Subject: Serial bus servo for small robot arms and walkers

Hello,

We sell robot kits to schools and hobbyists and need a digital bus servo motor for the joints. We expect to take 50,000 a year. It is a mid-priced product: it must outlast toy servos, but we can't pay industrial prices.

Each joint must give 15 kg cm (1.47 N m) at stall on 7.4 V, and 375 degrees a second unloaded on 6 V. It should hold 2 kg on a 25 mm horn, and lift it in short spells. Our shortest horn is 15 mm, and links pull sideways on it up to stall. We need 270 degrees of controlled travel, and endless turning as a drive motor.

Our brackets are fixed. The opening is 41 x 20.5 mm, and apart from its mounting flanges the body must keep within that outline over its full height, as joints sit side by side. Four screws on 49.5 x 10 mm need 4.5 mm holes. The output axis is 10 mm from the middle of the opening, toward one end. There is 31 mm of room below the bracket face and 21 mm above it, shaft included. Horns have the 25-tooth, 5.9 mm spline and an M3 screw. Mass must stay under 70 g.

Supply is 5.0 to 8.4 V, with one half-duplex data line at 115,200 baud. Leads have three-pin, 2.0 mm PH-pattern plugs, and servos are chained one to the next. No contact may carry more than 3 A. The servo reports position, voltage and temperature, and shows its bus address on the outside.

Use is indoors and dry, at room temperature. Users will stall it now and then.

Your usual shop and suppliers will do: moulding, die casting, stamping, sintering, bar turning, heading, gear cutting, heat treatment and board assembly, with motors, bearings and connectors bought in.

Regards,
Purchasing, robot kits

**Design reasoning**

## What the joint has to carry

- Stall is 1.47 N m. The 2 kg load asks 2 × 9.81 × 0.025 = 0.49 N m, a third of stall.
- On the 15 mm horn, stall pulls sideways with 1.47 / 0.015 = 98 N at the tip of the shaft.
- 375 degrees a second is 62.5 rpm.
- The body is 40 x 20 mm at its widest, which leaves 0.5 and 0.25 mm a side in the opening. With 1.1 mm walls, and a top cover 0.1 mm smaller a side, the gear room is at most 17.6 mm wide.

Heights below count from the bracket face.

## Motor and ratio

A brushed motor of 17 x 18 mm nearly fills the width. It has 2.4 ohm, gives 12 mN m at 3.1 A, and runs free at 16,800 rpm on 7.4 V.

- Torque: at the 2.9 A limit below, the motor gives 12 × 2.9 / 3.1 = 11.2 mN m. At 209:1 the gears must then pass 1.47 / (209 × 0.0112) = 63%. I expect about 68%.
- Speed: 62.5 × 209 = 13,060 rpm. On 6 V the motor runs free at 16,800 × 6 / 7.4 = 13,620 rpm, so little is left for drag.
- Current: on 8.4 V a stall would draw 8.4 / 2.4 = 3.5 A, above the contacts' 3 A. The controller limits it to 2.9 A.

## Fitting 209:1 into 40 x 20

| Choice | Taken | Alternative | Why it loses |
|---|---|---|---|
| Meshes | four | three | The last wheel, 16.9 mm across at 32:12, fills the room. The other two meshes would need √78.4 = 8.9:1 each: 89 teeth of module 0.3, or 27 mm |
| Axes | gears 1 and 3 share a centre pin | one axis for each gear | The centres add up to 38 mm. Starting at x = 10, the motor would sit at x = −28, past the end wall at −20 |
| Output support | two ball bearings | bores in the plastic | 255 N on 6.35 x 3.175 mm is 12.6 MPa at stall. Wear there would open the last mesh |
| Middle of the case | moulded nylon | die-cast aluminium | Aluminium sheds heat better but has about twice the density. Holding the load asks the motor for 0.49 / 209 = 2.3 mN m at most, or 0.6 A, which makes only 0.6² × 2.4 = 0.9 W |
| Position sensor | endless potentiometer on the output | sensor on the motor | It would lose the output angle at power-off, and would not see the gears' play |

The motor hangs upright under a deck at x = −9.95. Gear 1 turns low on the centre pin at x = −1.1, gear 2 at x = −10.1, and gear 3 high on the centre pin. Gear 2 sits almost above the motor, so its wheel is a cup that runs over a hood covering the motor pinion.

## Teeth

| Mesh | Teeth | Module | Wheel face |
|---|---|---|---|
| Motor to gear 1 | 10:49 | 0.3 | 1.0 |
| Gear 1 to gear 2 | 12:48 | 0.3 | 1.3 |
| Gear 2 to gear 3 | 12:48 | 0.3 | 2.3 |
| Gear 3 to output | 12:32 | 0.5 | 4.9 |

The output teeth push with 1,470 / 8 = 184 N. Over face and module that is 184 / (4.9 × 0.5) = 75 MPa, times about 3 for tooth form and notch: 230 MPa. Brass hardened by cold heading yields at about 400.

Wheel 3 takes about 85 N. 85 / (2.3 × 0.3) = 123 MPa comes to about 400 MPa at the root, so it is steel with a yield of 750.

Pinions 1 to 3 are toothed along their whole body. One end is turned down to stumps, and the wheel is broached to fit them. The wheel drives through the tooth flanks and grips them by 0.02 mm, which spares the pinion's bore.

## Shafts and bearings

The bearing centres are 14.4 mm apart. The horn's 98 N puts 153 N on the upper one and 55 N on the lower. The tooth force, 184 / cos 25° = 203 N, adds about half to each. The worst sums are 255 N on an R188 rated 440 N static, and 156 N on an MR106ZZ rated 220 N.

The centre pin is a 2 mm hardened needle roller. Its upper end pushes with about 165 N. On bare nylon that would be 165 / (2 × 1.3) = 63 MPa; a pressed-in brass seat of 4.5 mm brings it to 27 MPa. Bending in the pin is about 500 MPa at stall, an estimate to be tested.

Pinion 2 takes 85 N on its teeth, and a 2 mm bore would leave only 0.5 mm under their roots. So it is solid and runs on its own pivots in two brass bushes.

## Three-part case

The joint between middle case and top cover lies in the bracket plane, and the ears belong to the top cover. One bearing sits in each of these two parts. A lip without play, 1.6 mm high and 0.8 mm beneath the output wheel, lines them up.

Four 2 x 32 screws pass from below through the bottom cover and middle case, and form about 4 mm of full thread in the top cover.

## Board, sockets and sensor lead

The board lies under the motor, with a socket facing each long side so that the bus passes on. The motor's tabs are soldered into it, which saves two wires. Three 0.8 mm wires run from the potentiometer to a keyed plug. Their loop pays out 25 mm, so the plug can be fitted while the board is held below the case. No wire crosses a moving joint. A thermistor under the motor's end cap reports temperature, and the controller lowers the current when the motor is hot or stalls for long, but never below the 0.6 A that holds 2 kg. It also starts at 0.6 A; the host then raises each servo's limit as its feed allows, to 2.9 A at most. This start, floor and raising are not in the model's notes yet.

## Materials and processes at 50,000 a year

| Pieces | Material | Process | What it asks of the shape |
|---|---|---|---|
| Top cover, middle case, bottom cover | PA6-GF30 | injection moulding, two-plate moulds | 0.5° draft on the walls; socket windows open to the rim, so no slides |
| Output gear | brass C260 | cold-headed, turned, hobbed, spline shaped, socket broached | one piece, with the wheel upset as a collar |
| Wheels 1 and 2 | brass C360 | turned, hobbed, broached | through bores |
| Wheel 3 | 42CrMo4 | turned, hobbed, broached | bought pre-hardened |
| Pinion 1 | phosphor bronze | turned, reamed, hobbed | teeth from end to end |
| Pinion 2 | 42CrMo4 | turned, hobbed, hardened, pivots ground | pivots smaller than the tooth roots |
| Pinion 3 | 42CrMo4 | turned, reamed, hobbed | teeth from end to end |
| Motor pinion, pin seats, pivot bushes | brass C360 | turned; the pinion is hobbed | plain bores |
| Sensor coupling | acetal | injection moulding | drawn along its jaws |
| Control board | FR4 | etched, placed, soldered | parts on both faces |
| Address label | PET | die cut | flat |

Motor, potentiometer, bearings, centre pin, connectors and screws are bought.

## Building and opening it

1. Press the wheels onto their pinions, the pinion onto the motor, and the coupling into the output gear.
2. Press a seat, a bush and a bearing into the middle case and into the top cover.
3. Screw in the motor from above. Lower gear 1 beside its place and slide it 1.25 mm under the hood, then fit the centre pin.
4. Fit gear 2, the output gear and gear 3, grease them, and press on the top cover.
5. Fit the potentiometer from below, then the board, and solder the motor tabs.
6. Close the bottom cover, drive the four screws, set the current limit and stick on the label.

Changing the motor means unsoldering the board and lifting out the gears.

## Check against the brief

| Target | Verdict |
|---|---|
| 1.47 N m stall on 7.4 V | cold, to be tested: the motor gives it if the gears pass 63%, and if bridge, shunt and leads add no more than 7.4 / 2.9 − 2.4 = 0.15 ohm. Warm, missed: with the winding 50 °C warmer, its resistance is a fifth higher and, even without that 0.15 ohm, they would have to pass 71%; at the 68% I expect, the joint gives only 1.41 N m. Question to the buyer: must it give 1.47 warm too? That would take a stronger motor, whose fit must be checked: a longer one has only 0.3 mm above the board, unless the case takes some of the 3.1 mm left below it |
| 375 degrees a second on 6 V | to be tested; 4% of motor speed in hand, so the gears' drag may take only 4% of 9.7 mN m, or 0.4 mN m; more would need another motor |
| Hold 2 kg at 25 mm, lift in short spells | torque met: 0.49 of about 1.41 N m, even warm; heat in the closed plastic case to be tested |
| Side pull on a 15 mm horn | met for the bearings, 255 of 440 N and 156 of 220 N; pin and plastic to be tested |
| 270 degrees and endless turning | met mechanically, with no stops; control to be tested |
| Opening 41 x 20.5 mm | met by the body: 40.1 x 20 mm, label included; missed by the leads between close neighbours, as they leave through the long sides and need room there. Question to the buyer: how wide is the gap between joints? If the leads don't fit it, the sockets must open downwards from a higher board of their own beside the motor, whose room must be checked: on the present board, 3.7 mm up, a socket with its plug is 8 mm tall and would need 4.3 mm below the case, where 3.1 mm is left |
| Bracket holes, axis, spline, M3 | met: 4.5 mm on 49.5 x 10 mm, axis at 10 mm, 25 teeth on 5.9 mm, M3 thread 6 mm deep |
| 31 mm below, 21 mm above | met: 27.9 and 18.7 mm |
| Under 70 g | 59 g estimated; to be weighed |
| 5.0 to 8.4 V, data line, reports | to be tested |
| Chained PH-pattern plugs, 3 A | met for one servo, by two sockets and the 2.9 A limit; in a chain the currents add up in the first socket, so the host must fuse each chain at 3 A and feed a hungrier one at several places. As a 3 A fuse can carry 4 A for an hour, the servos' current limits on each feed must add up to less than 3 A. Each servo starts at 0.6 A, enough for holding 2 kg, so a feed takes four at most, or 2.4 A. The host may raise a limit only within the 3 A; lifting 2 kg takes 1 A, as the gears may pass only 63%. A joint that needs its full 1.47 N m, and so 2.9 A, must then have a feed of its own, and no supply wire may link two feeds. Question to the buyer: can your controllers feed and fuse the joints so? |
| Address shown | met once the 16.4 x 7.2 mm label is printed |
| Indoor, dry | met; there are no seals |
| Occasional stalls | tooth roots hold a steady stall by calculation, 230 of 400 MPa in the output wheel and 400 of 750 in wheel 3; the rotor's blow when a moving joint is blocked must still be worked out. Output flanks missed, see below; flank wear to be tested |
| Outlast toy servos | not shown; wear of teeth, pins and brushes to be worked out and tested |
| Mid price | not costed |

Trade-offs, some still open:

- The brass output flanks see an estimated 940 MPa at stall, so many hard stalls will mark them: such brass begins to yield at about 1.67 × 400 = 670 MPa. Before release the output gear must become steel, unless the number of stalls it can bear is shown to be enough.
- The horn rocks by about 1 degree, mostly from the running play of the pins. The sensor sees it, but the gears can't remove it.
- The bearing pockets hold ±0.055 mm, so a ring may sit anywhere from 0.095 mm tight to 0.015 mm free.
- The motor pinion's tooth tips are only 0.07 mm wide.
- Plastic sheds heat poorly, so long heavy lifting ends in reduced current. Below 0.6 A a held 2 kg could drop on a child's hand, so the controller stops the lift but keeps 0.6 A for holding; the heat test must cover this. If the supply fails the load can drop anyway, as there is no brake. Question to the buyer: must a joint hold unpowered? That would take a brake.

## What holds up release

Sockets that open downwards, a stronger motor, a steel output gear and a brake are not in the model that follows. The buyer's answers on the gap, the warm torque, the feeds and holding unpowered hold up its release, and so do the output flanks.

design.py (build123d, millimetres) builds the pieces and their assembly, and ends with product, the parts list, where each made piece names the folder of its shop programs. Its other words: bodies: what moves as one, the first standing still; joins: how the copies of a body hold; joints: a tree, each at 0 in the pose drawn; flexible: thin and springy; couples: gears, screws, belts and cables; cables: drawn only; order: each copy with the way it comes from, and how far; show: about six seconds of the product at work; stands: false if it is held, hung or bolted down; mounted: what a wall, door or bench holds; yearly: how many are made in a year; spec: the ratings, loads, sizes and flows of such a product; drives: what moves each axis; tools: tool points with their payload; tolerances: datums, sizes and fits that matter, by piece. Part 1 of 2:

FILE: design.py
"""Standard-size serial bus servo, 15 kg cm: three-part case, four spur meshes, potentiometer feedback."""
from math import acos, cos, degrees, pi, radians, sin, tan
from typing import NamedTuple

from build123d import *


# ---- Case
LENGTH, WIDTH = 40, 20  # at the lower seam, where the case is widest
BOTTOM_H, MIDDLE_H, TOP_H = 10.3, 17.4, 12.8
CORNER_R, EDGE_R, SEAM_BREAK, SEAM_STEP = 1.2, 0.25, 0.15, 0.05
WALL, DRAFT, LEAD_IN, INSIDE_R, FLOOR_R = 1.1, 0.5, 0.3, 0.4, 0.3
TAPER = MIDDLE_H * tan(radians(DRAFT))  # the middle case is so much narrower a side at the upper seam
COVER_INSET = 0.1  # and so much the top cover
SCREW_X, SCREW_Y = 17.8, 7.8
COLUMN_R, SCREW_HOLE_D, PILOT_D, PILOT_DEPTH = 2.1, 2.2, 1.6, 8.4
FOOT = 0.2  # the screw heads stand proud of the underside
LOWER_SEAM = FOOT + BOTTOM_H
UPPER_SEAM = LOWER_SEAM + MIDDLE_H

# ---- Top cover; heights from the upper seam
SHOULDER_LOW, SHOULDER_HIGH, SHOULDER_END = 9.5, 12.5, 9.2
KNEE_X, KNEE_R, SLOPE_X = 2, 30, 13.5
DECK_W, DECK_END_X, DECK_END_H = 18, 18.7, 10.2
GROOVE_X, GROOVE_W, GROOVE_DEPTH, BAY_R = -3.4, 1, 0.4, 3.6  # parts pad from deck, and bows round the pad's tongue
PAD_W, PAD_X, PAD_FOOT_X, PAD_R = 17.7, -16.9, -18.8, 0.8
PAD_BEVEL, PAD_BEVEL_L, PAD_BLEND = 0.55, 7, 1  # the bevel climbs the pad's corners, and runs out along its sides
RECESS_X, RECESS_L, RECESS_W, RECESS_DEPTH = -10, 10.8, 16, 0.15
DIMPLE_X, DIMPLE_D, DIMPLE_DEPTH = -6, 1.8, 0.15
BOSS_D, BOSS_TOP, BOSS_ANGLE, BOSS_EDGE_R, BOSS_BLEND, SHAFT_HOLE_D = 13.6, 14.2, 35, 0.8, 0.6, 6.6
EAR_SPAN, EAR_W, EAR_T, EAR_R, EAR_EDGE_R = 54.5, 18.6, 3, 2, 0.15
MOUNT_X, MOUNT_Y, MOUNT_D, MOUNT_SLOT = 49.5, 10, 4.5, 2.5  # standard servo hole pattern
RIB_T, RIB_L, RIB_H, RIB_TIP_H, RIB_LAND = 1.4, 6.1, 1.8, 0.5, 0.9
HOUSING_D, SEAT_WALL, SPINE_T = 15.2, 1.1, 2.4

# ---- Bottom cover; heights from its underside
BASE_T, BASE_EDGE_R = 1.3, 0.6
NOTCH_R, NOTCH_DEPTH, WINDOW_R = 2.2, 1.46, 0.4
WINDOW_X, WINDOW_W, WINDOW_H = 6.3, 10.2, 5.9
LEDGE_L, LEDGE_W, BOARD_PLAY = 1.2, 1, 0.15

# ---- Label
LABEL_W, LABEL_H, LABEL_R, LABEL_T, LABEL_RISE = 16.4, 7.2, 1.3, 0.15, 9.1


# ---- Gear train; heights from the upper seam
class Gear(NamedTuple):
    module: float
    teeth: int
    shift: float
    face: float
    angle: float = 20
    backlash: float = 0.02  # taken off this gear's teeth

    @property
    def pitch_r(self):
        return self.module * self.teeth / 2

    @property
    def tip_r(self):
        return self.pitch_r + self.module * (1 + self.shift)

    @property
    def root_r(self):
        return self.pitch_r - self.module * (1.25 - self.shift)

    @property
    def base_r(self):
        return self.pitch_r * cos(radians(self.angle))

    def half_angle(self, r):
        """Half a tooth's thickness at a radius, in radians."""
        alpha, roll = radians(self.angle), acos(min(self.base_r / r, 1))
        thickness = self.module * (pi / 2 + 2 * self.shift * tan(alpha)) - self.backlash
        return thickness / (2 * self.pitch_r) + tan(alpha) - alpha - (tan(roll) - roll)


class Stub(NamedTuple):
    """A pinion's end, turned down to stumps of its teeth, and the bore of the wheel that is broached to take them."""
    gear: Gear
    d: float
    bore: float
    length: float


def centres(pinion_gear, wheel_gear):
    return pinion_gear.pitch_r + wheel_gear.pitch_r + pinion_gear.module * (pinion_gear.shift + wheel_gear.shift)


# At stall the last two meshes push with 85 and 184 N. Root stress with its notch (ISO 6336): 230 MPa in the brass output wheel,
# which cold heading hardens to a yield of 400, and 400 in steel wheel 3, which yields at 750; a third of these at the rated load
MOTOR_PINION, WHEEL_1 = Gear(0.3, 10, 0.45, 2.0, backlash=0), Gear(0.3, 49, -0.45, 1.0, backlash=0.06)
PINION_1, WHEEL_2 = Gear(0.3, 12, 0.45, 1.85), Gear(0.3, 48, -0.45, 1.3)
PINION_2, WHEEL_3 = Gear(0.3, 12, 0.3, 2.9, 25, 0.01), Gear(0.3, 48, -0.3, 2.3, 25, 0.03)
PINION_3, OUTPUT_WHEEL = Gear(0.5, 12, 0.3, 5.35, 25, 0.01), Gear(0.5, 32, -0.1, 4.9, 25, 0.01)
OUTPUT_X = 10
CENTRE_X = OUTPUT_X - centres(PINION_3, OUTPUT_WHEEL)
OUTER_X = CENTRE_X - centres(PINION_2, WHEEL_3)
MOTOR_X = CENTRE_X - centres(MOTOR_PINION, WHEEL_1)
PIN_D, CENTRE_PIN_L = 2, 13.8  # DIN 5402 needle roller, 0.002 under size at most; a push fit in its seats; 500 MPa at stall
FAST_BORE, SLOW_BORE = 2.04, 2.03  # gears 1 and 3, greased; pressing closes the first by 0.005 and the second by 0.001
MOTOR_PINION_BORE = 1.45  # drilled under the shaft's size, so that the knurl bites in a hole that comes out large
PIVOT_D, PIVOT_L = 1.97, 1.5  # pinion 2 is too small for a bore: it is cut on its shaft, which runs in two bushes
PRESS, PLASTIC_PRESS, BREAK = 0.03, 0.04, 0.1
POCKET_BAND = 0.055  # plus or minus, on the bearing pockets; their core pins are ground to size at the mould's trial
FLANK_PRESS, CREST_GAP = 0.02, 0.05  # a wheel grips its stub by the flanks alone, and so spares the bore
END_PLAY, FILM, THRUST = 0.15, 0.05, 0.1  # each stub stands proud of its wheel as a thrust face
CUP_D, CUP_BORE, CUP_H, CUP_T = 9.5, 7.6, 6.5, 1.8
SEAT_D, BUSH_D, SEAT_L, SEAT_PROUD = 4.5, 3.4, 1.6, 0.25
STUB_1 = Stub(PINION_1, 3.9, 3.4, WHEEL_1.face + THRUST)
STUB_2 = Stub(PINION_2, 3.9, 3.4, CUP_T + THRUST)
STUB_3 = Stub(PINION_3, 6.4, 5.5, WHEEL_3.face + THRUST)
FLOOR_Z, FLOOR_T = -2.3, 2  # the deck of the middle case
UNDER_Z = FLOOR_Z - FLOOR_T
GEAR_1_Z = FLOOR_Z + SEAT_PROUD
GEAR_3_Z = GEAR_1_Z + STUB_1.length + PINION_1.face + FILM
GEAR_3_TOP = GEAR_3_Z + PINION_3.face + STUB_3.length
UPPER_SEAT_Z = GEAR_3_TOP + END_PLAY
GEAR_2_Z = GEAR_3_TOP - PINION_2.face - STUB_2.length
WHEEL_2_Z = GEAR_2_Z + STUB_2.length - CUP_H
MOTOR_PINION_Z = GEAR_1_Z + STUB_1.length + FILM + END_PLAY - MOTOR_PINION.face

# ---- Output gear; heights from its lower end
OUTPUT_L, WHEEL_Z, SHOULDER_Z = 24, 6.3, 14.15
SPLINE_TEETH, SPLINE_D, SPLINE_ROOT_D, SPLINE_L, SPLINE_LAND, SPLINE_FLOOR = 25, 5.9, 5.3, 3.7, 0.2, 0.08  # 25T servo spline
SPLINE_CHAMFER, NECK_D, NECK_R = 0.6, 5.2, 0.5  # the teeth run out into a cove, which flares to the collar
HORN_THREAD, HORN_PITCH, HORN_DEPTH, HORN_DRILL_DEPTH, HORN_SINK_D = 3, 0.5, 6, 7.5, 3.9  # M3 horn screw
DRILL_ANGLE = 118
# Bore, outside, width; the loads are those of a stall on a horn of 15
UPPER_BEARING = (6.35, 12.7, 3.175)  # R188, open; 260 N, of 440 N static
LOWER_BEARING = (6, 10, 3)
RING_SHARE, RING_RELIEF, SLIP = 1 / 7, 0.25, 0.01
UPPER_SHOULDER_D, LOWER_SHOULDER_D = 7, 6.7  # they clear wheels 3 and 1
OUTPUT_Z = LOWER_BEARING_Z = FLOOR_Z - LOWER_BEARING[2]
UPPER_BEARING_Z = OUTPUT_Z + SHOULDER_Z + END_PLAY

# ---- Sensor coupling, in the output gear's lower end
# Each jaw is bent aside by the nip and presses with 3 N: that holds 8 N mm without play, against the potentiometer's drag
# of 1.5. The blade slides along the jaws and they give across it, so the potentiometer needn't stand true to the gear
COUPLING_D, COUPLING_PRESS, PLUG_L = 4.4, 0.06, 0.8
JAW_L, JAW_T, JAW_R, JAW_GAP, JAW_NIP = 4, 0.7, 2.05, 1.3, 0.08
JAW_MOUTH_L, JAW_PAD_L = 1.3, 0.5
KEY_W, KEY_L, KEY_TURN = 2.5, 2.2, 45  # a square key, pressed into the gear; two of its corners lie on the mould's parting
KEY_Z = JAW_L + PLUG_L
KEY_SOCKET_L, KEY_DRILL_D, KEY_DRILL_DEPTH = 2.5, 2.6, 8.3  # the drill goes on past the broach, as room for chips

# ---- Middle case; heights from the upper seam
LIP_T, LIP_H, LIP_PRESS = 0.8, 1.6, 0.01  # the lip is a spigot without play, which lines up the bearings and the seats
LIP_LOW_H, LIP_STEP_X = 0.8, 5  # it is lower beneath the output wheel
HOOD_D, HOOD_FRONT, HOOD_CEILING, HOOD_TOP, POST_D, POST_CORE_D = 6.8, 1.4, -0.45, 0.75, 5, 2.4
BEARING_BOSS_D, POT_Z, POT_PLAY = 12.6, -6.7, 0.02
GEAR_1_SLIDE = 1.25  # gear 1 is lowered so far off its place, and slid under the hood
PARTITION_T, PARTITION_H, MOTOR_GAP = 1.2, 11, 0.2
TONGUE_X, TONGUE_L, TONGUE_T, TONGUE_PLAY = 14.7, 1.4, 1.1, 0.1
PEG_X, PEG_Y, PEG_D, PEG_L, PEG_POST_DEPTH = 13.9, 7, 1.15, 1.4, 2.7
CHEEK_SPAN, CHEEK_T, CHEEK_DEPTH = 9.3, 0.8, 2.8
SENSOR_BOSS_D, SENSOR_PILOT_D = 3.5, 1.3

# ---- Bought units
MOTOR_D, MOTOR_L, MOTOR_PILOT_D, MOTOR_PILOT_L, MOTOR_BOSS_L, MOTOR_SHAFT_D = 17, 18, 5, 1, 0.6, 1.5
MOTOR_SCREW_Y, MOTOR_THREAD, MOTOR_PITCH, MOTOR_THREAD_L, MOTOR_HOLE_D = 5.25, 1.6, 0.35, 3, 1.8
TAB_Y, TAB_W, TAB_T, TAB_L = 6, 1.5, 0.3, 2.7
ARMATURE_D, ARMATURE_L, AIR_GAP = 11, 12, 0.25
POT_D, POT_H, POT_PILOT_D, POT_PILOT_L, POT_SHAFT_D = 11, 4.5, 4.5, 1, 3
POT_EAR_X, POT_EAR_Y, POT_EAR_D, POT_EAR_T, POT_HOLE_D = -5.7, 5, 3.6, 0.8, 1.8
LUG_X, LUG_PITCH, LUG_W, LUG_T, LUG_L = 4, 2, 1, 0.3, 2
BLADE_T, BLADE_L = 1.2, 3
SOCKET_W, SOCKET_DEPTH, SOCKET_H, SOCKET_WALL, SOCKET_BACK = 7.9, 6, 4.8, 0.55, 1.2  # PH pattern, three pins, side entry
SOCKET_PITCH, SOCKET_PIN, SOCKET_PIN_Z, SOCKET_REACH, SOCKET_TAIL, SOCKET_KEY = 2, 0.5, 3.1, 6.25, 2.2, 3.4
SOCKET_WING_L, SOCKET_MOUTH_Y = 1.6, 8.9
HEADER_L, HEADER_W, HEADER_H, HEADER_WALL, HEADER_FLOOR = 5.5, 3.2, 4.2, 0.4, 1.1  # Molex PicoBlade, three pins, top entry
HEADER_PITCH, HEADER_PIN, HEADER_PIN_H, HEADER_OFFSET, HEADER_KEY, MATED_H = 1.25, 0.32, 3.4, 0.45, 2.4, 5.5
# Screws: diameter, length, head diameter, head height, point length, point diameter
CASE_SCREW = (2, 32, 3.8, FOOT + NOTCH_DEPTH, 1.6, 0.4)
SENSOR_SCREW = (1.7, 6, 3.2, 1.41, 1.36, 0.3)
MOTOR_SCREW = (MOTOR_THREAD, 4, 3.2, 1.3, 0.2, 1.2)

# ---- Control board
BOARD_X0, BOARD_X1, BOARD_W, BOARD_T, BOARD_R = -15.4, 18.4, 17.2, 1, 0.6
BOARD_RELIEF_X, BOARD_NOSE_W = 15.4, 10.6
BOARD_Z = 3.5  # from the underside of the case
TAB_SLOT_L, TAB_SLOT_W, SOCKET_HOLE_D, HEADER_HOLE_D, PEG_HOLE_D = 2, 0.6, 0.75, 0.5, 1.2
HEADER_X, HEADER_Y = 14.7, -3.4
WIRE_D, LOOP_X, LOOP_R, DROP_R = 0.8, 5, 3.2, 3.5  # the sensor lead lies in a loop, which pays out 25 mm
SOCKET_ROW_Y = SOCKET_MOUTH_Y - SOCKET_REACH
ROW = (-1, 0, 1)

ON_FLOOR = (Align.CENTER, Align.CENTER, Align.MIN)
HANGING = (Align.CENTER, Align.CENTER, Align.MAX)
SCREW_PLACES = [(sx * SCREW_X, sy * SCREW_Y) for sx in (-1, 1) for sy in (-1, 1)]
PEG_PLACES = [(PEG_X, side * PEG_Y) for side in (-1, 1)]


# ================================================================ Sketches
def level(z):
    return Plane.XY.offset(z)


def underside(z):
    """A sketch plane that looks down."""
    return Plane(origin=(0, 0, z), x_dir=(1, 0, 0), z_dir=(0, 0, -1))


def outline(plane, grow=0):
    """The case's footprint."""
    with BuildSketch(plane) as sketch:
        RectangleRounded(LENGTH + 2 * grow, WIDTH + 2 * grow, CORNER_R + grow)
    return sketch.sketch


def walls(part):
    """The faces of a straight extrusion that run along z."""
    return [face for face in part.faces() if face.bounding_box().size.Z > BREAK]


def corner_blocks(narrow, wide, radius, angle=DRAFT):
    """Four drafted blocks between two heights, each from round a case screw out past the corner."""
    side, plane = 4 * radius, (level if narrow > wide else underside)(narrow)
    with BuildPart() as block:
        with BuildSketch(plane):
            RectangleRounded(side, side, radius)
        extrude(amount=-abs(wide - narrow))
        draft(walls(block.part), plane, angle)
    with BuildPart() as blocks:
        with GridLocations(2 * (SCREW_X - radius) + side, 2 * (SCREW_Y - radius) + side, 2, 2):
            add(block.part)
    return blocks.part


def room(mouth, end, grow=0, column=COLUMN_R):
    """The inside of the case between its four screw columns, drafted from its mouth to its end."""
    plane, columns = (level if end > mouth else underside)(mouth), corner_blocks(mouth, end, column)
    with BuildPart() as space:
        with BuildSketch(plane):
            Rectangle(LENGTH + 2 * (grow - WALL), WIDTH + 2 * (grow - WALL))
        extrude(amount=abs(end - mouth))
        draft(walls(space.part), plane, DRAFT)
        add(columns, mode=Mode.SUBTRACT)
        upright = [edge for edge in space.edges() if edge.bounding_box().size.Z > BREAK]
        fillet([edge for edge in upright if abs(edge.center().X) > SCREW_X + SLIP or abs(edge.center().Y) > SCREW_Y + SLIP], INSIDE_R)
        fillet(space.edges().group_by(Axis.Z)[-1 if end > mouth else 0], FLOOR_R)
    return space.part


def shoulder_profile(drop=0):
    """The top cover's side wall, seen from the side."""
    end = LENGTH / 2
    with BuildSketch(Plane.XZ) as sketch:
        Polygon((-end, 0), (end, 0), (end, SHOULDER_END - drop), (SLOPE_X, SHOULDER_HIGH - drop),
                (KNEE_X, SHOULDER_HIGH - drop), (-end, SHOULDER_LOW - drop), align=None)
        fillet(sketch.vertices().group_by(Axis.Y)[-1].sort_by(Axis.X)[0], KNEE_R)
    return sketch.sketch


def pad_section(z, start_x, width, radius=PAD_R):
    with BuildSketch(level(z)) as sketch:
        with Locations((start_x, 0)):
            RectangleRounded(KNEE_X - start_x, width, radius, align=(Align.MIN, Align.CENTER))
    return sketch.sketch


def polar(r, angle):
    return r * cos(angle), r * sin(angle)


def toothed(plane, gear):
    """An involute outline with a tooth on +x."""
    tip_r, foot_r = gear.tip_r, max(gear.base_r, gear.root_r + 0.4 * gear.module)
    radii = [foot_r + (tip_r - foot_r) * (k / 4) ** 1.5 for k in range(5)]
    pitch, foot, tip = 2 * pi / gear.teeth, gear.half_angle(foot_r), degrees(gear.half_angle(tip_r))
    with BuildLine() as tooth:
        for side in (-1, 1):
            Spline([polar(r, side * gear.half_angle(r)) for r in radii])
        CenterArc((0, 0), tip_r, -tip, 2 * tip)
        ThreePointArc(polar(foot_r, foot), polar(gear.root_r, pitch / 2), polar(foot_r, pitch - foot))
    with BuildSketch(plane) as sketch:
        make_face([edge.rotate(Axis.Z, degrees(k * pitch)) for k in range(gear.teeth) for edge in tooth.edges()])
    return sketch.sketch


def stub_hole(stub):
    """The corners of the broached hole that takes a stub."""
    gear, inner, outer = stub.gear, stub.bore / 2 - SLIP, stub.d / 2 + CREST_GAP
    flank = [(r, gear.half_angle(r) - FLANK_PRESS / (2 * r)) for r in (inner, (inner + outer) / 2, outer)]
    tooth = [(r, -angle) for r, angle in flank] + flank[::-1]
    return [polar(r, 2 * pi * k / gear.teeth + angle) for k in range(gear.teeth) for r, angle in tooth]


def half_section(points):
    """A turned piece's section, from (radius, height) points."""
    with BuildSketch(Plane.XZ) as sketch:
        Polygon(*points, align=None)
    return sketch.sketch


def ring_radii(bearing):
    """The inner ring's outside and the outer ring's inside."""
    bore, outside, _ = bearing
    wall = RING_SHARE * (outside - bore)
    return bore / 2 + wall, outside / 2 - wall


def serration():
    """The corners of the spline's section."""
    tip_r, root_r, pitch = SPLINE_D / 2, SPLINE_ROOT_D / 2, 2 * pi / SPLINE_TEETH
    land, floor = SPLINE_LAND / SPLINE_D, SPLINE_FLOOR / SPLINE_ROOT_D
    tooth = [(tip_r, -land), (tip_r, land), (root_r, pitch / 2 - floor), (root_r, pitch / 2 + floor)]
    return [polar(r, k * pitch + angle) for k in range(SPLINE_TEETH) for r, angle in tooth]


# ================================================================ Case
def top_cover_skin():
    """The top cover's outer body, before it is hollowed."""
    with BuildPart() as deck:
        with BuildSketch(Plane.XZ):
            Polygon((GROOVE_X + GROOVE_W / 2, SHOULDER_END), (DECK_END_X + EDGE_R, SHOULDER_END), (DECK_END_X, DECK_END_H),
                    (SLOPE_X, TOP_H), (GROOVE_X + GROOVE_W / 2, TOP_H), align=None)
        extrude(amount=DECK_W / 2, both=True)
        fillet([edge for edge in deck.edges() if edge.bounding_box().min.Z > DECK_END_H - BREAK and edge.bounding_box().size.X > 1], EDGE_R)
    with BuildPart() as pad:
        with BuildSketch(Plane.XZ):
            Polygon((PAD_FOOT_X, SHOULDER_LOW), (GROOVE_X + GROOVE_W / 2, SHOULDER_LOW), (GROOVE_X + GROOVE_W / 2, TOP_H),
                    (PAD_X, TOP_H), align=None)
        extrude(amount=PAD_W / 2, both=True)
        chamfer([edge for edge in pad.edges() if edge.center().X < PAD_X and edge.bounding_box().size.Z > 1], PAD_BEVEL)
        for side in (-1, 1):
            for x, size in ((PAD_X, PAD_BEVEL), (PAD_X + PAD_BEVEL_L, BREAK), (GROOVE_X + GROOVE_W, BREAK)):
                with BuildSketch(Plane.YZ.offset(x)):
                    with Locations((side * PAD_W / 2, TOP_H)):
                        RegularPolygon(size, 4)
            loft(ruled=True, mode=Mode.SUBTRACT)
    with BuildPart() as boss:
        slope = tan(radians(BOSS_ANGLE))
        with Locations((OUTPUT_X, 0, DECK_END_H)):
            Cone(BOSS_D / 2 + (TOP_H - DECK_END_H) * slope, BOSS_D / 2 - (BOSS_TOP - TOP_H) * slope, BOSS_TOP - DECK_END_H, align=ON_FLOOR)
        fillet(boss.edges().sort_by(Axis.Z)[-1], BOSS_EDGE_R)
    with BuildPart() as ears:
        with BuildSketch():
            RectangleRounded(EAR_SPAN, EAR_W, EAR_R)
            with GridLocations(MOUNT_X, MOUNT_Y, 2, 2):
                Circle(MOUNT_D / 2, mode=Mode.SUBTRACT)
            with GridLocations(MOUNT_X + MOUNT_D, MOUNT_Y, 2, 2):
                Rectangle(MOUNT_D, MOUNT_SLOT, mode=Mode.SUBTRACT)
        extrude(amount=EAR_T, taper=DRAFT)
        fillet(ears.edges().group_by(Axis.Z)[-1], EAR_EDGE_R)
    with BuildPart() as ribs:
        with BuildSketch(Plane.XZ):
            root, tip = LENGTH / 2 + RIB_LAND, LENGTH / 2 + RIB_L
            Polygon((-tip, EAR_T), (tip, EAR_T), (tip - BREAK, EAR_T + RIB_TIP_H), (root, EAR_T + RIB_H),
                    (-root, EAR_T + RIB_H), (BREAK - tip, EAR_T + RIB_TIP_H), align=None)
        extrude(amount=RIB_T / 2, both=True)
        fillet([edge for edge in ribs.edges() if edge.bounding_box().min.Z > EAR_T + BREAK and abs(edge.center().Y) > BREAK], EAR_EDGE_R)
    with BuildPart() as skin:
        # Walls and sloping shoulders
        extrude(outline(Plane.XY, -COVER_INSET), TOP_H, taper=DRAFT)
        extrude(shoulder_profile(), WIDTH, both=True, mode=Mode.INTERSECT)
        rim = [edge for face in walls(skin.part) if face.bounding_box().min.Z < BREAK for edge in face.edges()]
        fillet([edge for edge in rim if edge.bounding_box().min.Z > EAR_T], EDGE_R)
        # Pad and shaft boss, each blended at its foot, and the groove between deck and pad
        add(pad.part)
        fillet([edge for edge in skin.edges(Select.NEW) if edge.center().X < PAD_X], PAD_BLEND)
        add(deck.part)
        add(boss.part)
        fillet([edge for edge in skin.edges(Select.NEW) if abs(edge.center().Z - TOP_H) < BREAK], BOSS_BLEND)
        with BuildSketch(level(TOP_H)):
            with Locations((GROOVE_X, 0)):
                Circle(BAY_R)
                Rectangle(BAY_R, WIDTH, align=(Align.MAX, Align.CENTER), mode=Mode.SUBTRACT)
                Rectangle(GROOVE_W, WIDTH, align=(Align.MIN, Align.CENTER))
                Circle(BAY_R - GROOVE_W, mode=Mode.SUBTRACT)
        extrude(amount=-GROOVE_DEPTH, mode=Mode.SUBTRACT)
        # Recess of the pad, with its dimple
        with Locations((RECESS_X, 0, TOP_H)):
            Box(RECESS_L, RECESS_W, RECESS_DEPTH, align=HANGING, mode=Mode.SUBTRACT)
        with Locations((DIMPLE_X, 0, TOP_H - RECESS_DEPTH)):
            Cone(DIMPLE_D / 2 - 2 * DIMPLE_DEPTH, DIMPLE_D / 2, DIMPLE_DEPTH, align=HANGING, mode=Mode.SUBTRACT)
        # Ears with open holes, and their ribs
        add([ears.part, ribs.part])
    return skin.part


def make_top_cover():
    (_, outside, width), boss_z = UPPER_BEARING, UPPER_SEAT_Z + SEAT_PROUD
    inside, columns = room(0, TOP_H, -COVER_INSET), corner_blocks(0, TOP_H, COLUMN_R + FILM)
    with BuildPart() as under_pad:
        loft([pad_section(SHOULDER_LOW - WALL, PAD_FOOT_X + WALL / 2, DECK_W - 2 * WALL),
              pad_section(SHOULDER_HIGH - WALL, PAD_X + WALL / 2, PAD_W - 2 * WALL)], ruled=True)
        add(columns, mode=Mode.SUBTRACT)
    with BuildPart() as hollow:
        extrude(shoulder_profile(WALL), WIDTH, both=True)
        add(inside, mode=Mode.INTERSECT)
        sides = [face for face in hollow.faces() if face.bounding_box().min.Z < BREAK]
        fillet([edge for face in sides for edge in face.edges() if edge.bounding_box().min.Z > EAR_T], FLOOR_R)
        add(under_pad.part)
        # Bearing housing, the boss of the seat on a spine, and the boss of the bush
        with Locations((OUTPUT_X, 0, UPPER_BEARING_Z)):
            Cylinder(HOUSING_D / 2, width, align=ON_FLOOR, mode=Mode.SUBTRACT)
        with BuildSketch(level(boss_z)):
            with Locations((CENTRE_X, 0)):
                Circle(SEAT_D / 2 + SEAT_WALL)
                Rectangle(OUTPUT_X - CENTRE_X, SPINE_T, align=(Align.MIN, Align.CENTER))
            with Locations((OUTER_X, 0)):
                Circle(BUSH_D / 2 + SEAT_WALL)
        extrude(amount=TOP_H - boss_z, mode=Mode.SUBTRACT)
    skin = top_cover_skin()
    with BuildPart() as cover:
        add(skin)
        add(hollow.part, mode=Mode.SUBTRACT)
        # Bearing pocket; its shoulder bears on the outer ring alone
        with Locations((OUTPUT_X, 0, UPPER_BEARING_Z)):
            add(pocket(outside - PLASTIC_PRESS, width), mode=Mode.SUBTRACT)
            Cylinder(ring_radii(UPPER_BEARING)[1], width + RING_RELIEF, align=ON_FLOOR, mode=Mode.SUBTRACT)
            Cylinder(SHAFT_HOLE_D / 2, BOSS_TOP, align=ON_FLOOR, mode=Mode.SUBTRACT)
        # Pockets of the pin seat and the pivot bush
        for x, diameter in ((CENTRE_X, SEAT_D), (OUTER_X, BUSH_D)):
            with Locations((x, 0, boss_z)):
                add(seat_pocket(diameter), mode=Mode.SUBTRACT)
        # Pilot holes of the case screws
        add(cored(SCREW_PLACES, PILOT_D, 0, PILOT_DEPTH), mode=Mode.SUBTRACT)
        with Locations(*SCREW_PLACES):
            Cone(SCREW_HOLE_D / 2, PILOT_D / 2, LEAD_IN, align=ON_FLOOR, mode=Mode.SUBTRACT)
    return cover.part


def pocket(diameter, depth):
    """A blind hole along +z, with a lead-in at its mouth."""
    r = diameter / 2
    section = half_section([(0, 0), (r + LEAD_IN / 2, 0), (r, LEAD_IN), (r, depth), (0, depth)])
    with BuildPart(mode=Mode.PRIVATE) as hole:
        revolve(section, Axis.Z)
    return hole.part


def seat_pocket(diameter):
    return pocket(diameter - PRESS, SEAT_L - SEAT_PROUD)


def cored(places, end_d, mouth, end):
    """Round holes that widen by the draft from their end to their mouth."""
    depth = abs(end - mouth)
    with BuildPart(mode=Mode.PRIVATE) as holes:
        with Locations((level if end > mouth else underside)(mouth)):
            with Locations(*places):
                Cone(end_d / 2 + depth * tan(radians(DRAFT)), end_d / 2, depth, align=ON_FLOOR)
    return holes.part


def screw_passages(mouth, end):
    return cored(SCREW_PLACES, SCREW_HOLE_D, mouth, end)


def pinion_room():
    return cored([(MOTOR_X, 0)], MOTOR_PILOT_D - BREAK, FLOOR_Z, HOOD_CEILING)


def bearing_room():
    """One core pin forms the lower bearing's pocket, the relief under its inner ring, and the potentiometer's pilot hole."""
    _, outside, width = LOWER_BEARING
    with BuildPart(mode=Mode.PRIVATE) as space:
        with Locations(Location((OUTPUT_X, 0, FLOOR_Z), (180, 0, 0))):
            add(pocket(outside - PLASTIC_PRESS, width))
            Cylinder(ring_radii(LOWER_BEARING)[1], width + RING_RELIEF, align=ON_FLOOR)
            Cylinder((POT_PILOT_D + POT_PLAY) / 2, FLOOR_Z - POT_Z - LEAD_IN, align=ON_FLOOR)
    return space.part


def middle_case_skin():
    """The middle case's outer body."""
    with BuildPart() as skin:
        extrude(outline(level(-MIDDLE_H)), MIDDLE_H, taper=DRAFT)
        chamfer(skin.edges().group_by(Axis.Z)[-1], SEAM_BREAK)
    return skin.part


def make_middle_case():
    board_top, post_top = BOARD_Z + BOARD_T - BOTTOM_H - MIDDLE_H, GEAR_2_Z - SEAT_PROUD
    inner_y, lip_grow, lip_column = WIDTH / 2 - WALL, LIP_PRESS - COVER_INSET, COLUMN_R - LIP_PRESS
    ear_places, ear_z = [(OUTPUT_X + POT_EAR_X, side * POT_EAR_Y) for side in (-1, 1)], POT_Z - POT_H + POT_EAR_T
    skin = middle_case_skin()
    with BuildPart() as lip:
        add(room(0, LIP_H, lip_grow, lip_column))
        split(bisect_by=Plane.YZ.offset(LIP_STEP_X), keep=Keep.BOTTOM)
        add(room(0, LIP_LOW_H, lip_grow, lip_column))
    with BuildPart() as hood:
        with BuildSketch(level(FLOOR_Z)):
            with Locations((MOTOR_X, 0)):
                Circle(HOOD_D / 2)
            with Locations((MOTOR_X + HOOD_FRONT, 0)):
                Rectangle(HOOD_D, HOOD_D, align=(Align.MIN, Align.CENTER), mode=Mode.SUBTRACT)
        extrude(amount=HOOD_TOP - FLOOR_Z, taper=DRAFT)
        with BuildSketch(level(HOOD_CEILING)):
            with Locations((OUTER_X, 0)):
                Circle(POST_D / 2)
        extrude(amount=post_top - HOOD_CEILING, taper=DRAFT)
    with BuildPart() as tongues:
        with BuildSketch(underside(UNDER_Z)):
            with GridLocations(2 * (TONGUE_X + TONGUE_L / 2), 2 * (inner_y - TONGUE_T / 2), 2, 2):
                Rectangle(2 * (TONGUE_L + TAPER), TONGUE_T + WALL / 2)
            with Locations((PEG_X, 0)), GridLocations(0, 2 * inner_y - PEG_POST_DEPTH, 1, 2):
                Rectangle(TONGUE_L + 2 * TAPER, PEG_POST_DEPTH + WALL / 2)
        extrude(amount=MIDDLE_H + UNDER_Z, taper=DRAFT)
        with BuildSketch(underside(-MIDDLE_H)):
            with GridLocations(2 * TONGUE_X, 2 * (inner_y - TONGUE_PLAY) - TONGUE_T, 2, 2):
                Rectangle(TONGUE_L, TONGUE_T)
            with Locations((PEG_X, 0)), GridLocations(0, 2 * (inner_y - TONGUE_PLAY) - PEG_POST_DEPTH, 1, 2):
                Rectangle(TONGUE_L, PEG_POST_DEPTH)
        extrude(amount=-MIDDLE_H - board_top, taper=2 * DRAFT)
        # The two beside the motor stand as clear of its can as the pocket's wall does
        add(cored([(MOTOR_X, 0)], MOTOR_D + 2 * MOTOR_GAP, board_top, UNDER_Z), mode=Mode.SUBTRACT)
    with BuildPart() as peg:
        Cylinder(PEG_D / 2, PEG_L, align=HANGING)
        chamfer(peg.edges().sort_by(Axis.Z)[0], LEAD_IN)
    with BuildPart() as case:
        add(skin)
        # Lip that locates the top cover, the gear well, and the room below the deck
        add(lip.part)
        add(room(LIP_H, FLOOR_Z, lip_grow - LIP_T, lip_column + LIP_T), mode=Mode.SUBTRACT)
        add(room(-MIDDLE_H, UNDER_Z), mode=Mode.SUBTRACT)
        # Wall of the motor pocket
        with BuildSketch(underside(UNDER_Z)):
            with Locations((MOTOR_X + MOTOR_D / 2 + MOTOR_GAP, 0)):
                Rectangle(PARTITION_T, WIDTH - WALL, align=(Align.MIN, Align.CENTER))
        extrude(amount=PARTITION_H, taper=DRAFT)
        # Tongues that locate the bottom cover, each on a rib; the board is soldered while it lies against them
        add(tongues.part)
        # Pegs that locate the board
        with Locations(level(board_top)), Locations(*PEG_PLACES):
            add(peg.part)
        # Cheeks that close the windows beside the sockets, and steady the board against the plug
        with BuildSketch(underside(UNDER_Z)):
            with Locations((WINDOW_X, 0)), GridLocations(CHEEK_SPAN, 2 * inner_y - CHEEK_DEPTH, 2, 2):
                Rectangle(CHEEK_T + 2 * TAPER, CHEEK_DEPTH + WALL / 2)
        extrude(amount=MIDDLE_H + UNDER_Z, taper=DRAFT)
        with BuildSketch(underside(-MIDDLE_H)):
            with Locations((WINDOW_X, 0)), GridLocations(CHEEK_SPAN, 2 * (inner_y - TONGUE_PLAY) - CHEEK_DEPTH, 2, 2):
                Rectangle(CHEEK_T, CHEEK_DEPTH)
        extrude(amount=-MIDDLE_H - board_top, taper=DRAFT)
        # Hood over the motor pinion, with the post of the lower pivot bush; the motor's pilot has no play
        add(hood.part)
        with Locations((MOTOR_X, 0, UNDER_Z)):
            add(pocket(MOTOR_PILOT_D, FLOOR_T), mode=Mode.SUBTRACT)
        add(pinion_room(), mode=Mode.SUBTRACT)
        with Locations(Location((OUTER_X, 0, post_top), (180, 0, 0))):
            add(seat_pocket(BUSH_D), mode=Mode.SUBTRACT)
        add(cored([(OUTER_X, 0)], POST_CORE_D, post_top, HOOD_TOP), mode=Mode.SUBTRACT)
        with Locations(*[(MOTOR_X, side * MOTOR_SCREW_Y, UNDER_Z) for side in (-1, 1)]):
            Cylinder(MOTOR_HOLE_D / 2, FLOOR_T, align=ON_FLOOR, mode=Mode.SUBTRACT)
        # Pocket of the centre pin's seat
        with Locations(Location((CENTRE_X, 0, FLOOR_Z), (180, 0, 0))):
            add(seat_pocket(SEAT_D), mode=Mode.SUBTRACT)
        # Boss under the lower bearing, on which the potentiometer bears, and the bosses of its screws
        with BuildSketch(underside(UNDER_Z)):
            with Locations((OUTPUT_X, 0)):
                Circle(BEARING_BOSS_D / 2)
        extrude(amount=UNDER_Z - POT_Z, taper=DRAFT)
        with BuildSketch(underside(UNDER_Z)):
            with Locations(*ear_places):
                Circle(SENSOR_BOSS_D / 2)
        extrude(amount=UNDER_Z - ear_z, taper=DRAFT)
        add(bearing_room(), mode=Mode.SUBTRACT)
        with Locations((OUTPUT_X, 0, POT_Z)):
            add(pocket(POT_PILOT_D + POT_PLAY, POT_PILOT_L), mode=Mode.SUBTRACT)
        with Locations(level(ear_z)), Locations(*ear_places):
            add(pocket(SENSOR_PILOT_D, UNDER_Z - ear_z), mode=Mode.SUBTRACT)
        # Screw passages, cored from both ends
        add([screw_passages(0, -MIDDLE_H / 2), screw_passages(-MIDDLE_H, -MIDDLE_H / 2)], mode=Mode.SUBTRACT)
    return case.part


def bottom_cover_skin():
    """The bottom cover's outer body, notched for the screw heads."""
    with BuildPart() as skin:
        extrude(outline(underside(BOTTOM_H), -SEAM_STEP), BOTTOM_H, taper=DRAFT)
        chamfer(skin.edges().group_by(Axis.Z)[-1], SEAM_BREAK)
        add(corner_blocks(NOTCH_DEPTH, 0, NOTCH_R, 4 * DRAFT), mode=Mode.SUBTRACT)
        fillet(skin.edges().group_by(Axis.Z)[0], BASE_EDGE_R)
    return skin.part


def make_bottom_cover():
    skin = bottom_cover_skin()
    with BuildPart() as hollow:
        add(room(BOTTOM_H, BASE_T))
        add(corner_blocks(NOTCH_DEPTH + WALL, 0, NOTCH_R + WALL), mode=Mode.SUBTRACT)
        # Ledges that catch the board: below the tongues, and beside the sockets
        with BuildSketch(level(BASE_T)):
            with Locations(*[(x, side * BOARD_W / 2) for x in (-TONGUE_X, 0, TONGUE_X) for side in (-1, 1)]):
                Rectangle(LEDGE_L, 2 * LEDGE_W)
        extrude(amount=BOARD_Z - BOARD_PLAY - BASE_T, taper=DRAFT, mode=Mode.SUBTRACT)
    with BuildPart() as windows:
        with BuildSketch(underside(BOTTOM_H)):
            with Locations((WINDOW_X, 0)):
                Rectangle(WINDOW_W, WIDTH + 2 * WALL)
        extrude(amount=WINDOW_H, taper=2 * DRAFT)
        fillet(windows.edges().group_by(Axis.Z)[0].filter_by(Axis.Y), WINDOW_R)
    with BuildPart() as cover:
        add(skin)
        add(hollow.part, mode=Mode.SUBTRACT)
        # Lead-in for the board and the tongues
        chamfer(cover.faces().sort_by(Axis.Z)[-1].inner_wires()[0].edges(), LEAD_IN)
        # Socket windows, open to the rim
        add(windows.part, mode=Mode.SUBTRACT)
        # Screw passages
        add(screw_passages(BOTTOM_H, NOTCH_DEPTH), mode=Mode.SUBTRACT)
    return cover.part


def make_label():
    with BuildPart() as label:
        with BuildSketch():
            RectangleRounded(LABEL_W, LABEL_H, LABEL_R)
        extrude(amount=LABEL_T)
    return label.part


# ================================================================ Gear train
def stub_profile(stub):
    """A pinion's blank as (radius, height), from the stub's end to the far face."""
    r, tip_r = stub.d / 2, stub.gear.tip_r
    return [(r - BREAK, 0), (r, 2 * BREAK), (r, stub.length), (tip_r, stub.length), (tip_r, stub.length + stub.gear.face)]


def toothed_stub(stub):
    """Teeth from end to end, turned down where the wheel sits."""
    beyond = stub.gear.tip_r + LEAD_IN
    turned_off = half_section([*stub_profile(stub)[:3], (beyond, stub.length), (beyond, 0)])
    with BuildPart(mode=Mode.PRIVATE) as part:
        extrude(toothed(Plane.XY, stub.gear), stub.length + stub.gear.face)
        revolve(turned_off, Axis.Z, mode=Mode.SUBTRACT)
    return part.part


def bored_pinion(stub, bore):
    with BuildPart() as part:
        add(toothed_stub(stub))
        with Locations(underside(0)):
            CounterSinkHole(bore / 2, bore / 2 + BREAK, counter_sink_angle=90)
    return part.part


def wheel(gear, stub):
    with BuildPart() as part:
        extrude(toothed(Plane.XY, gear), gear.face)
        with BuildSketch():
            Circle(stub.bore / 2)
            Polygon(*stub_hole(stub), align=None)
        extrude(amount=gear.face, mode=Mode.SUBTRACT)
    return part.part


def make_motor_pinion():
    with BuildPart() as part:
        extrude(toothed(Plane.XY, MOTOR_PINION), MOTOR_PINION.face)
        with Locations((0, 0, MOTOR_PINION.face)):
            CounterSinkHole(MOTOR_PINION_BORE / 2, MOTOR_SHAFT_D / 2 + BREAK, counter_sink_angle=90)
    return part.part


def make_pinion_1():
    return bored_pinion(STUB_1, FAST_BORE)


def make_pinion_2():
    with BuildPart() as part:
        with Locations((0, 0, -PIVOT_L)):
            Cylinder(PIVOT_D / 2, STUB_2.length + PINION_2.face + 2 * PIVOT_L, align=ON_FLOOR)
        chamfer(part.edges().filter_by(GeomType.CIRCLE), 2 * BREAK)
        add(toothed_stub(STUB_2))
    return part.part


def make_pinion_3():
    return bored_pinion(STUB_3, SLOW_BORE)


def make_wheel_1():
    return wheel(WHEEL_1, STUB_1)


def make_wheel_2():
    """A cup that runs over the hood of the motor pinion."""
    with BuildPart() as part:
        extrude(toothed(Plane.XY, WHEEL_2), WHEEL_2.face)
        Cylinder(CUP_D / 2, CUP_H, align=ON_FLOOR)
        chamfer(part.edges().sort_by(Axis.Z)[-1], LEAD_IN)
        Cylinder(CUP_BORE / 2, CUP_H - CUP_T, align=ON_FLOOR, mode=Mode.SUBTRACT)
        with BuildSketch(level(CUP_H)):
            Circle(STUB_2.bore / 2)
            Polygon(*stub_hole(STUB_2), align=None)
        extrude(amount=-CUP_T, mode=Mode.SUBTRACT)
    return part.part


def make_wheel_3():
    return wheel(WHEEL_3, STUB_3)


def upper_shaft():
    """The output shaft's outside as (radius, height), from the wheel to the tip."""
    shoulder_r, journal_r, spline_r, neck_z = UPPER_SHOULDER_D / 2, (UPPER_BEARING[0] - SLIP) / 2, SPLINE_D / 2, OUTPUT_L - SPLINE_L
    return [(shoulder_r, WHEEL_Z + OUTPUT_WHEEL.face), (shoulder_r, SHOULDER_Z), (journal_r, SHOULDER_Z),
            (journal_r, neck_z - NECK_R - BREAK), (spline_r, neck_z - NECK_R + BREAK),
            (spline_r, OUTPUT_L - SPLINE_CHAMFER), (spline_r - SPLINE_CHAMFER, OUTPUT_L)]


def lower_shaft():
    """The same, from the lower end to the wheel."""
    (bore, _, width), shoulder_r = LOWER_BEARING, LOWER_SHOULDER_D / 2
    journal_r = (bore - SLIP) / 2
    return [(journal_r - 2 * BREAK, 0), (journal_r, LEAD_IN), (journal_r, width), (shoulder_r, width), (shoulder_r, WHEEL_Z)]


def make_output_gear():
    drill_r = (HORN_THREAD - HORN_PITCH) / 2
    with BuildPart() as part:
        revolve(half_section([(0, 0), *lower_shaft(), *upper_shaft(), (0, OUTPUT_L)]), Axis.Z)
        extrude(toothed(level(WHEEL_Z), OUTPUT_WHEEL), OUTPUT_WHEEL.face)
        # Spline, and the cove at its foot
        with Locations((0, 0, OUTPUT_L - SPLINE_L)):
            Torus(NECK_D / 2 + NECK_R, NECK_R, mode=Mode.SUBTRACT)
        with BuildSketch(level(OUTPUT_L)):
            Circle(UPPER_SHOULDER_D / 2)
            Polygon(*serration(), align=None, mode=Mode.SUBTRACT)
        extrude(amount=-SPLINE_L, mode=Mode.SUBTRACT)
        # Thread of the horn screw
        with Locations((0, 0, OUTPUT_L)):
            CounterSinkHole(HORN_THREAD / 2, HORN_SINK_D / 2, HORN_DEPTH, counter_sink_angle=90)
            Hole(drill_r, HORN_DRILL_DEPTH)
        with Locations((0, 0, OUTPUT_L - HORN_DRILL_DEPTH)):
            Cone(0, drill_r, drill_r / tan(radians(DRILL_ANGLE / 2)), align=HANGING, mode=Mode.SUBTRACT)
        # Seat of the sensor coupling, and the drilled and broached socket of its key
        add(pocket(COUPLING_D, KEY_Z), mode=Mode.SUBTRACT)
        Cylinder(KEY_DRILL_D / 2, KEY_DRILL_DEPTH, align=ON_FLOOR, mode=Mode.SUBTRACT)
        with Locations((0, 0, KEY_DRILL_DEPTH)):
            Cone(KEY_DRILL_D / 2, 0, KEY_DRILL_D / 2 / tan(radians(DRILL_ANGLE / 2)), align=ON_FLOOR, mode=Mode.SUBTRACT)
        with BuildSketch(level(KEY_Z)):
            Rectangle(KEY_W, KEY_W, rotation=KEY_TURN)
        extrude(amount=KEY_SOCKET_L, mode=Mode.SUBTRACT)
    return part.part


def make_sensor_coupling():
    """A plug with two springy jaws, whose tips are z = 0. The plug centres it in the gear, and a square key drives it."""
    inner, pad, pad_end = JAW_GAP / 2, BLADE_T / 2 - JAW_NIP, JAW_MOUTH_L + JAW_PAD_L
    with BuildPart() as coupling:
        with BuildSketch(Plane.YZ):
            Polygon((pad + LEAD_IN, 0), (inner + JAW_T, 0), (inner + JAW_T, JAW_L), (inner, JAW_L), (inner, pad_end + LEAD_IN),
                    (pad, pad_end), (pad, JAW_MOUTH_L), align=None)
            mirror(about=Plane.YZ)
        extrude(amount=JAW_R, both=True)
        Cylinder(JAW_R, JAW_L, align=ON_FLOOR, mode=Mode.INTERSECT)
        with Locations((0, 0, JAW_L)):
            Cylinder((COUPLING_D + COUPLING_PRESS) / 2, PLUG_L, align=ON_FLOOR)
        chamfer(coupling.edges().sort_by(Axis.Z)[-1], 2 * BREAK)
        with BuildSketch(level(KEY_Z)):
            Rectangle(KEY_W + COUPLING_PRESS, KEY_W + COUPLING_PRESS, rotation=KEY_TURN)
        extrude(amount=KEY_L)
        chamfer(coupling.edges().group_by(Axis.Z)[-1], LEAD_IN)
    return coupling.part


def seat(diameter):
    with BuildPart() as part:
        Cylinder(diameter / 2, SEAT_L, align=ON_FLOOR)  # knurled, to grip in the nylon; drawn plain
        chamfer(part.edges().sort_by(Axis.Z)[0], 2 * BREAK)
        with Locations((0, 0, SEAT_L)):
            CounterSinkHole(PIN_D / 2, PIN_D / 2 + 2 * BREAK, counter_sink_angle=90)
    return part.part


def make_pin_seat():
    return seat(SEAT_D)


def make_pivot_bush():
    return seat(BUSH_D)


# ================================================================ Board
def make_control_board():
    with BuildPart() as board:
        with BuildSketch() as sketch:
            with Locations((BOARD_X0, 0)):
                Rectangle(BOARD_RELIEF_X - BOARD_X0, BOARD_W, align=(Align.MIN, Align.CENTER))
                Rectangle(BOARD_X1 - BOARD_X0, BOARD_NOSE_W, align=(Align.MIN, Align.CENTER))
            fillet(sketch.vertices(), BOARD_R)
            # Plated slots of the motor's tabs; holes of the sockets and of the case's pegs
            with Locations(*[(MOTOR_X, side * TAB_Y) for side in (-1, 1)]):
                SlotOverall(TAB_SLOT_L, TAB_SLOT_W, mode=Mode.SUBTRACT)
            with Locations((WINDOW_X, 0)), GridLocations(SOCKET_PITCH, 2 * SOCKET_ROW_Y, len(ROW), 2):
                Circle(SOCKET_HOLE_D / 2, mode=Mode.SUBTRACT)
            with Locations(*[(HEADER_X + k * HEADER_PITCH, HEADER_Y) for k in ROW]):
                Circle(HEADER_HOLE_D / 2, mode=Mode.SUBTRACT)
            with Locations(*PEG_PLACES):
                Circle(PEG_HOLE_D / 2, mode=Mode.SUBTRACT)
        extrude(amount=BOARD_T)
    return board.part


# ================================================================ Bought parts
def ring(bore, outside, width):
    with BuildPart() as part:
        Cylinder(outside / 2, width, align=ON_FLOOR)
        Cylinder(bore / 2, width, align=ON_FLOOR, mode=Mode.SUBTRACT)
        chamfer(part.edges().filter_by(GeomType.CIRCLE), BREAK)
    return part.part


def inner_ring(bearing):
    bore, _, width = bearing
    return ring(bore, 2 * ring_radii(bearing)[0], width)


def outer_ring(bearing):
    (_, outside, width), (inner_r, outer_r) = bearing, ring_radii(bearing)
    rim = ring(2 * outer_r, outside, width)
    band = half_section([(inner_r + SLIP, RING_RELIEF), (outer_r, RING_RELIEF),
                         (outer_r, width - RING_RELIEF), (inner_r + SLIP, width - RING_RELIEF)])
    with BuildPart() as part:
        add(rim)
        revolve(band, Axis.Z)
    return part.part


def make_upper_inner_ring():
    return inner_ring(UPPER_BEARING)


def make_upper_outer_ring():
    return outer_ring(UPPER_BEARING)


def make_lower_inner_ring():
    return inner_ring(LOWER_BEARING)


def make_lower_outer_ring():
    return outer_ring(LOWER_BEARING)


def make_centre_pin():
    with BuildPart() as pin:
        Cylinder(PIN_D / 2, CENTRE_PIN_L, align=ON_FLOOR)
        chamfer(pin.edges().filter_by(GeomType.CIRCLE), PIN_D / 10)
    return pin.part


def pan_screw(d, length, head_d, head_h, point_l, point_d):
    """A pan head with a cross recess; the shank points to -z."""
    with BuildPart() as screw:
        Cylinder(head_d / 2, head_h, align=ON_FLOOR)
        fillet(screw.edges().sort_by(Axis.Z)[-1], head_h / 2)
        Cylinder(d / 2, length - point_l, align=HANGING)
        with Locations((0, 0, point_l - length)):
            Cone(point_d / 2, d / 2, point_l, align=HANGING)
        with BuildSketch(level(head_h)):
            Rectangle(d, d / 4)
            Rectangle(d / 4, d)
        extrude(amount=-head_h / 2, mode=Mode.SUBTRACT)
    return screw.part


def make_case_screw():
    return pan_screw(*CASE_SCREW)


def make_sensor_screw():
    return pan_screw(*SENSOR_SCREW)


def make_motor_screw():
    return pan_screw(*MOTOR_SCREW)


def make_motor():
    """Can, magnets and end cap with two solder tabs; the front face is z = 0."""
    with BuildPart() as motor:
        Cylinder(MOTOR_D / 2, MOTOR_L, align=HANGING)
        fillet(motor.edges().filter_by(GeomType.CIRCLE), 2 * LEAD_IN)
        with Locations((0, 0, MOTOR_PILOT_L)):
            Cylinder(MOTOR_PILOT_D / 2, MOTOR_PILOT_L + MOTOR_L + MOTOR_BOSS_L, align=HANGING)
            Cylinder(MOTOR_SHAFT_D / 2 + SLIP, MOTOR_L + MOTOR_PILOT_L, align=HANGING, mode=Mode.SUBTRACT)
        with Locations((0, 0, -(MOTOR_L + MOTOR_PILOT_L) / 2)):
            Cylinder(ARMATURE_D / 2 + AIR_GAP, ARMATURE_L + 2 * FILM, mode=Mode.SUBTRACT)
        with Locations(*[(0, side * TAB_Y, -MOTOR_L) for side in (-1, 1)]):
            Box(TAB_W, TAB_T, TAB_L, align=HANGING)
        with Locations(*[(0, side * MOTOR_SCREW_Y, 0) for side in (-1, 1)]):
            Cylinder(MOTOR_THREAD / 2, MOTOR_THREAD_L, align=HANGING, mode=Mode.SUBTRACT)
    return motor.part

def make_motor_rotor():
    shaft_top = MOTOR_PINION_Z + MOTOR_PINION.face - UNDER_Z
    with BuildPart() as rotor:
        with Locations((0, 0, shaft_top)):
            Cylinder(MOTOR_SHAFT_D / 2, shaft_top + MOTOR_L - FILM, align=HANGING)
            Cylinder((MOTOR_SHAFT_D + PRESS) / 2, MOTOR_PINION.face, align=HANGING)  # the knurled end; drawn plain
        chamfer(rotor.edges().sort_by(Axis.Z)[-1], 2 * BREAK)
        with Locations((0, 0, -(MOTOR_L + MOTOR_PILOT_L) / 2)):
            Cylinder(ARMATURE_D / 2, ARMATURE_L)
    return rotor.part


def make_potentiometer():
    """Body with two ears and three lugs; the face that bears on the case is z = 0."""
    with BuildPart() as pot:
        Cylinder(POT_D / 2, POT_H, align=HANGING)
        Cylinder(POT_PILOT_D / 2, POT_PILOT_L, align=ON_FLOOR)
        with BuildSketch(level(-POT_H)):
            for side in (-1, 1):
                with BuildLine(mode=Mode.PRIVATE):
                    arm = Line((0, 0), (POT_EAR_X, side * POT_EAR_Y))
                SlotArc(arm, POT_EAR_D)
            with Locations(*[(POT_EAR_X, side * POT_EAR_Y) for side in (-1, 1)]):
                Circle(POT_HOLE_D / 2, mode=Mode.SUBTRACT)
        extrude(amount=POT_EAR_T)
        with Locations(*[(LUG_X, k * LUG_PITCH, -POT_H) for k in ROW]):
            Box(LUG_T, LUG_W, LUG_L, align=HANGING)
        with Locations((0, 0, POT_EAR_T - POT_H)):
            Cylinder(POT_SHAFT_D / 2 + SLIP, POT_H + POT_PILOT_L, align=ON_FLOOR, mode=Mode.SUBTRACT)
    return pot.part


def make_potentiometer_shaft():
    blade_z = POT_PILOT_L + BREAK
    foot = POT_EAR_T + FILM - POT_H
    with BuildPart() as shaft:
        with Locations((0, 0, foot)):
            Cylinder(POT_SHAFT_D / 2, blade_z + BLADE_L - foot, align=ON_FLOOR)
        with Locations(*[(0, side * (BLADE_T + POT_SHAFT_D) / 2, blade_z) for side in (-1, 1)]):
            Box(POT_SHAFT_D, POT_SHAFT_D, BLADE_L, align=ON_FLOOR, mode=Mode.SUBTRACT)
        chamfer(shaft.edges().group_by(Axis.Z)[-1].filter_by(Axis.X), LEAD_IN)
    return shaft.part


def make_bus_socket():
    """The housing; the origin is on the board at the middle pin, and the mouth looks to -y."""
    front = (Align.CENTER, Align.MIN, Align.MIN)
    with BuildPart() as socket:
        with Locations((0, -SOCKET_REACH, 0)):
            Box(SOCKET_W, SOCKET_DEPTH + SOCKET_WING_L, SOCKET_H, align=front)
        with Locations((0, SOCKET_DEPTH - SOCKET_REACH, 0)):
            Box(SOCKET_W - 2 * SOCKET_WALL, SOCKET_WING_L, SOCKET_H, align=front, mode=Mode.SUBTRACT)
        with Locations((0, -SOCKET_REACH, SOCKET_WALL)):
            Box(SOCKET_W - 2 * SOCKET_WALL, SOCKET_DEPTH - SOCKET_BACK, SOCKET_H - 2 * SOCKET_WALL, align=front, mode=Mode.SUBTRACT)
            Box(SOCKET_KEY, SOCKET_DEPTH - SOCKET_BACK, SOCKET_H, align=front, mode=Mode.SUBTRACT)
        with Locations(*[(k * SOCKET_PITCH, 0, SOCKET_PIN_Z) for k in ROW]):
            Box(SOCKET_PIN - PRESS, 2 * SOCKET_REACH, SOCKET_PIN - PRESS, mode=Mode.SUBTRACT)
    return socket.part


def make_socket_pin():
    """The tail is clipped after soldering."""
    reach = SOCKET_REACH - SOCKET_BACK + LEAD_IN
    with BuildPart() as pin:
        with Locations((0, 0, -SOCKET_TAIL)):
            Box(SOCKET_PIN, SOCKET_PIN, SOCKET_TAIL + SOCKET_PIN_Z + SOCKET_PIN / 2, align=ON_FLOOR)
        with Locations((0, 0, SOCKET_PIN_Z)):
            Box(SOCKET_PIN, reach, SOCKET_PIN, align=(Align.CENTER, Align.MAX, Align.CENTER))
        chamfer(pin.faces().sort_by(Axis.Y)[0].edges(), BREAK)
    return pin.part


def header_room():
    """What the sensor plug fills of its socket: a box, and a key that passes through one wall."""
    with BuildSketch(level(HEADER_FLOOR)) as sketch:
        with Locations((0, HEADER_OFFSET)):
            Rectangle(HEADER_L - 2 * HEADER_WALL, HEADER_W - 2 * HEADER_WALL)
            Rectangle(HEADER_KEY, HEADER_W / 2, align=(Align.CENTER, Align.MIN))
    return sketch.sketch


def make_sensor_socket():
    """Housing and pins; the origin is on the board at the middle pin."""
    with BuildPart() as socket:
        with Locations((0, HEADER_OFFSET, 0)):
            Box(HEADER_L, HEADER_W, HEADER_H, align=ON_FLOOR)
        extrude(header_room(), HEADER_H, mode=Mode.SUBTRACT)
        with Locations(*[(k * HEADER_PITCH, 0, -SOCKET_TAIL) for k in ROW]):
            Cylinder(HEADER_PIN / 2, SOCKET_TAIL + HEADER_PIN_H, align=ON_FLOOR)
    return socket.part


def make_sensor_plug():
    with BuildPart() as plug:
        extrude(header_room(), MATED_H - HEADER_FLOOR)
        chamfer(plug.edges().group_by(Axis.Z)[0], 2 * BREAK)
        with Locations(*[(k * HEADER_PITCH, 0, 0) for k in ROW]):
            Cylinder((HEADER_PIN - PRESS) / 2, HEADER_PIN_H + LEAD_IN, align=ON_FLOOR, mode=Mode.SUBTRACT)
    return plug.part


# ================================================================ Assembly
def place(x, z, y=0, turn=0, flip=False):
    """A place in the case, z from the upper seam."""
    return Location((x, y, UPPER_SEAM + z)) * Rotation(180 if flip else 0, 0, turn)


GEAR_TURN = 180 / PINION_3.teeth  # each compound gear turns a gap of its pinion to the next wheel
MOTOR_TURN = GEAR_TURN % (360 / WHEEL_1.teeth) * WHEEL_1.teeth / MOTOR_PINION.teeth
BOARD_TOP = FOOT + BOARD_Z + BOARD_T
SOCKET_PLACES = [Location((WINDOW_X, side * SOCKET_ROW_Y, BOARD_TOP), 90 + side * 90) for side in (-1, 1)]
LABEL_PLACE = Location(Plane(origin=(-LENGTH / 2 + LABEL_RISE * tan(radians(DRAFT)), 0, LOWER_SEAM + LABEL_RISE),
                             x_dir=(0, -1, 0), z_dir=(-cos(radians(DRAFT)), 0, sin(radians(DRAFT)))))

if __name__ == "__main__":
    pin_seat, case_screw, motor_screw, sensor_screw = make_pin_seat(), make_case_screw(), make_motor_screw(), make_sensor_screw()
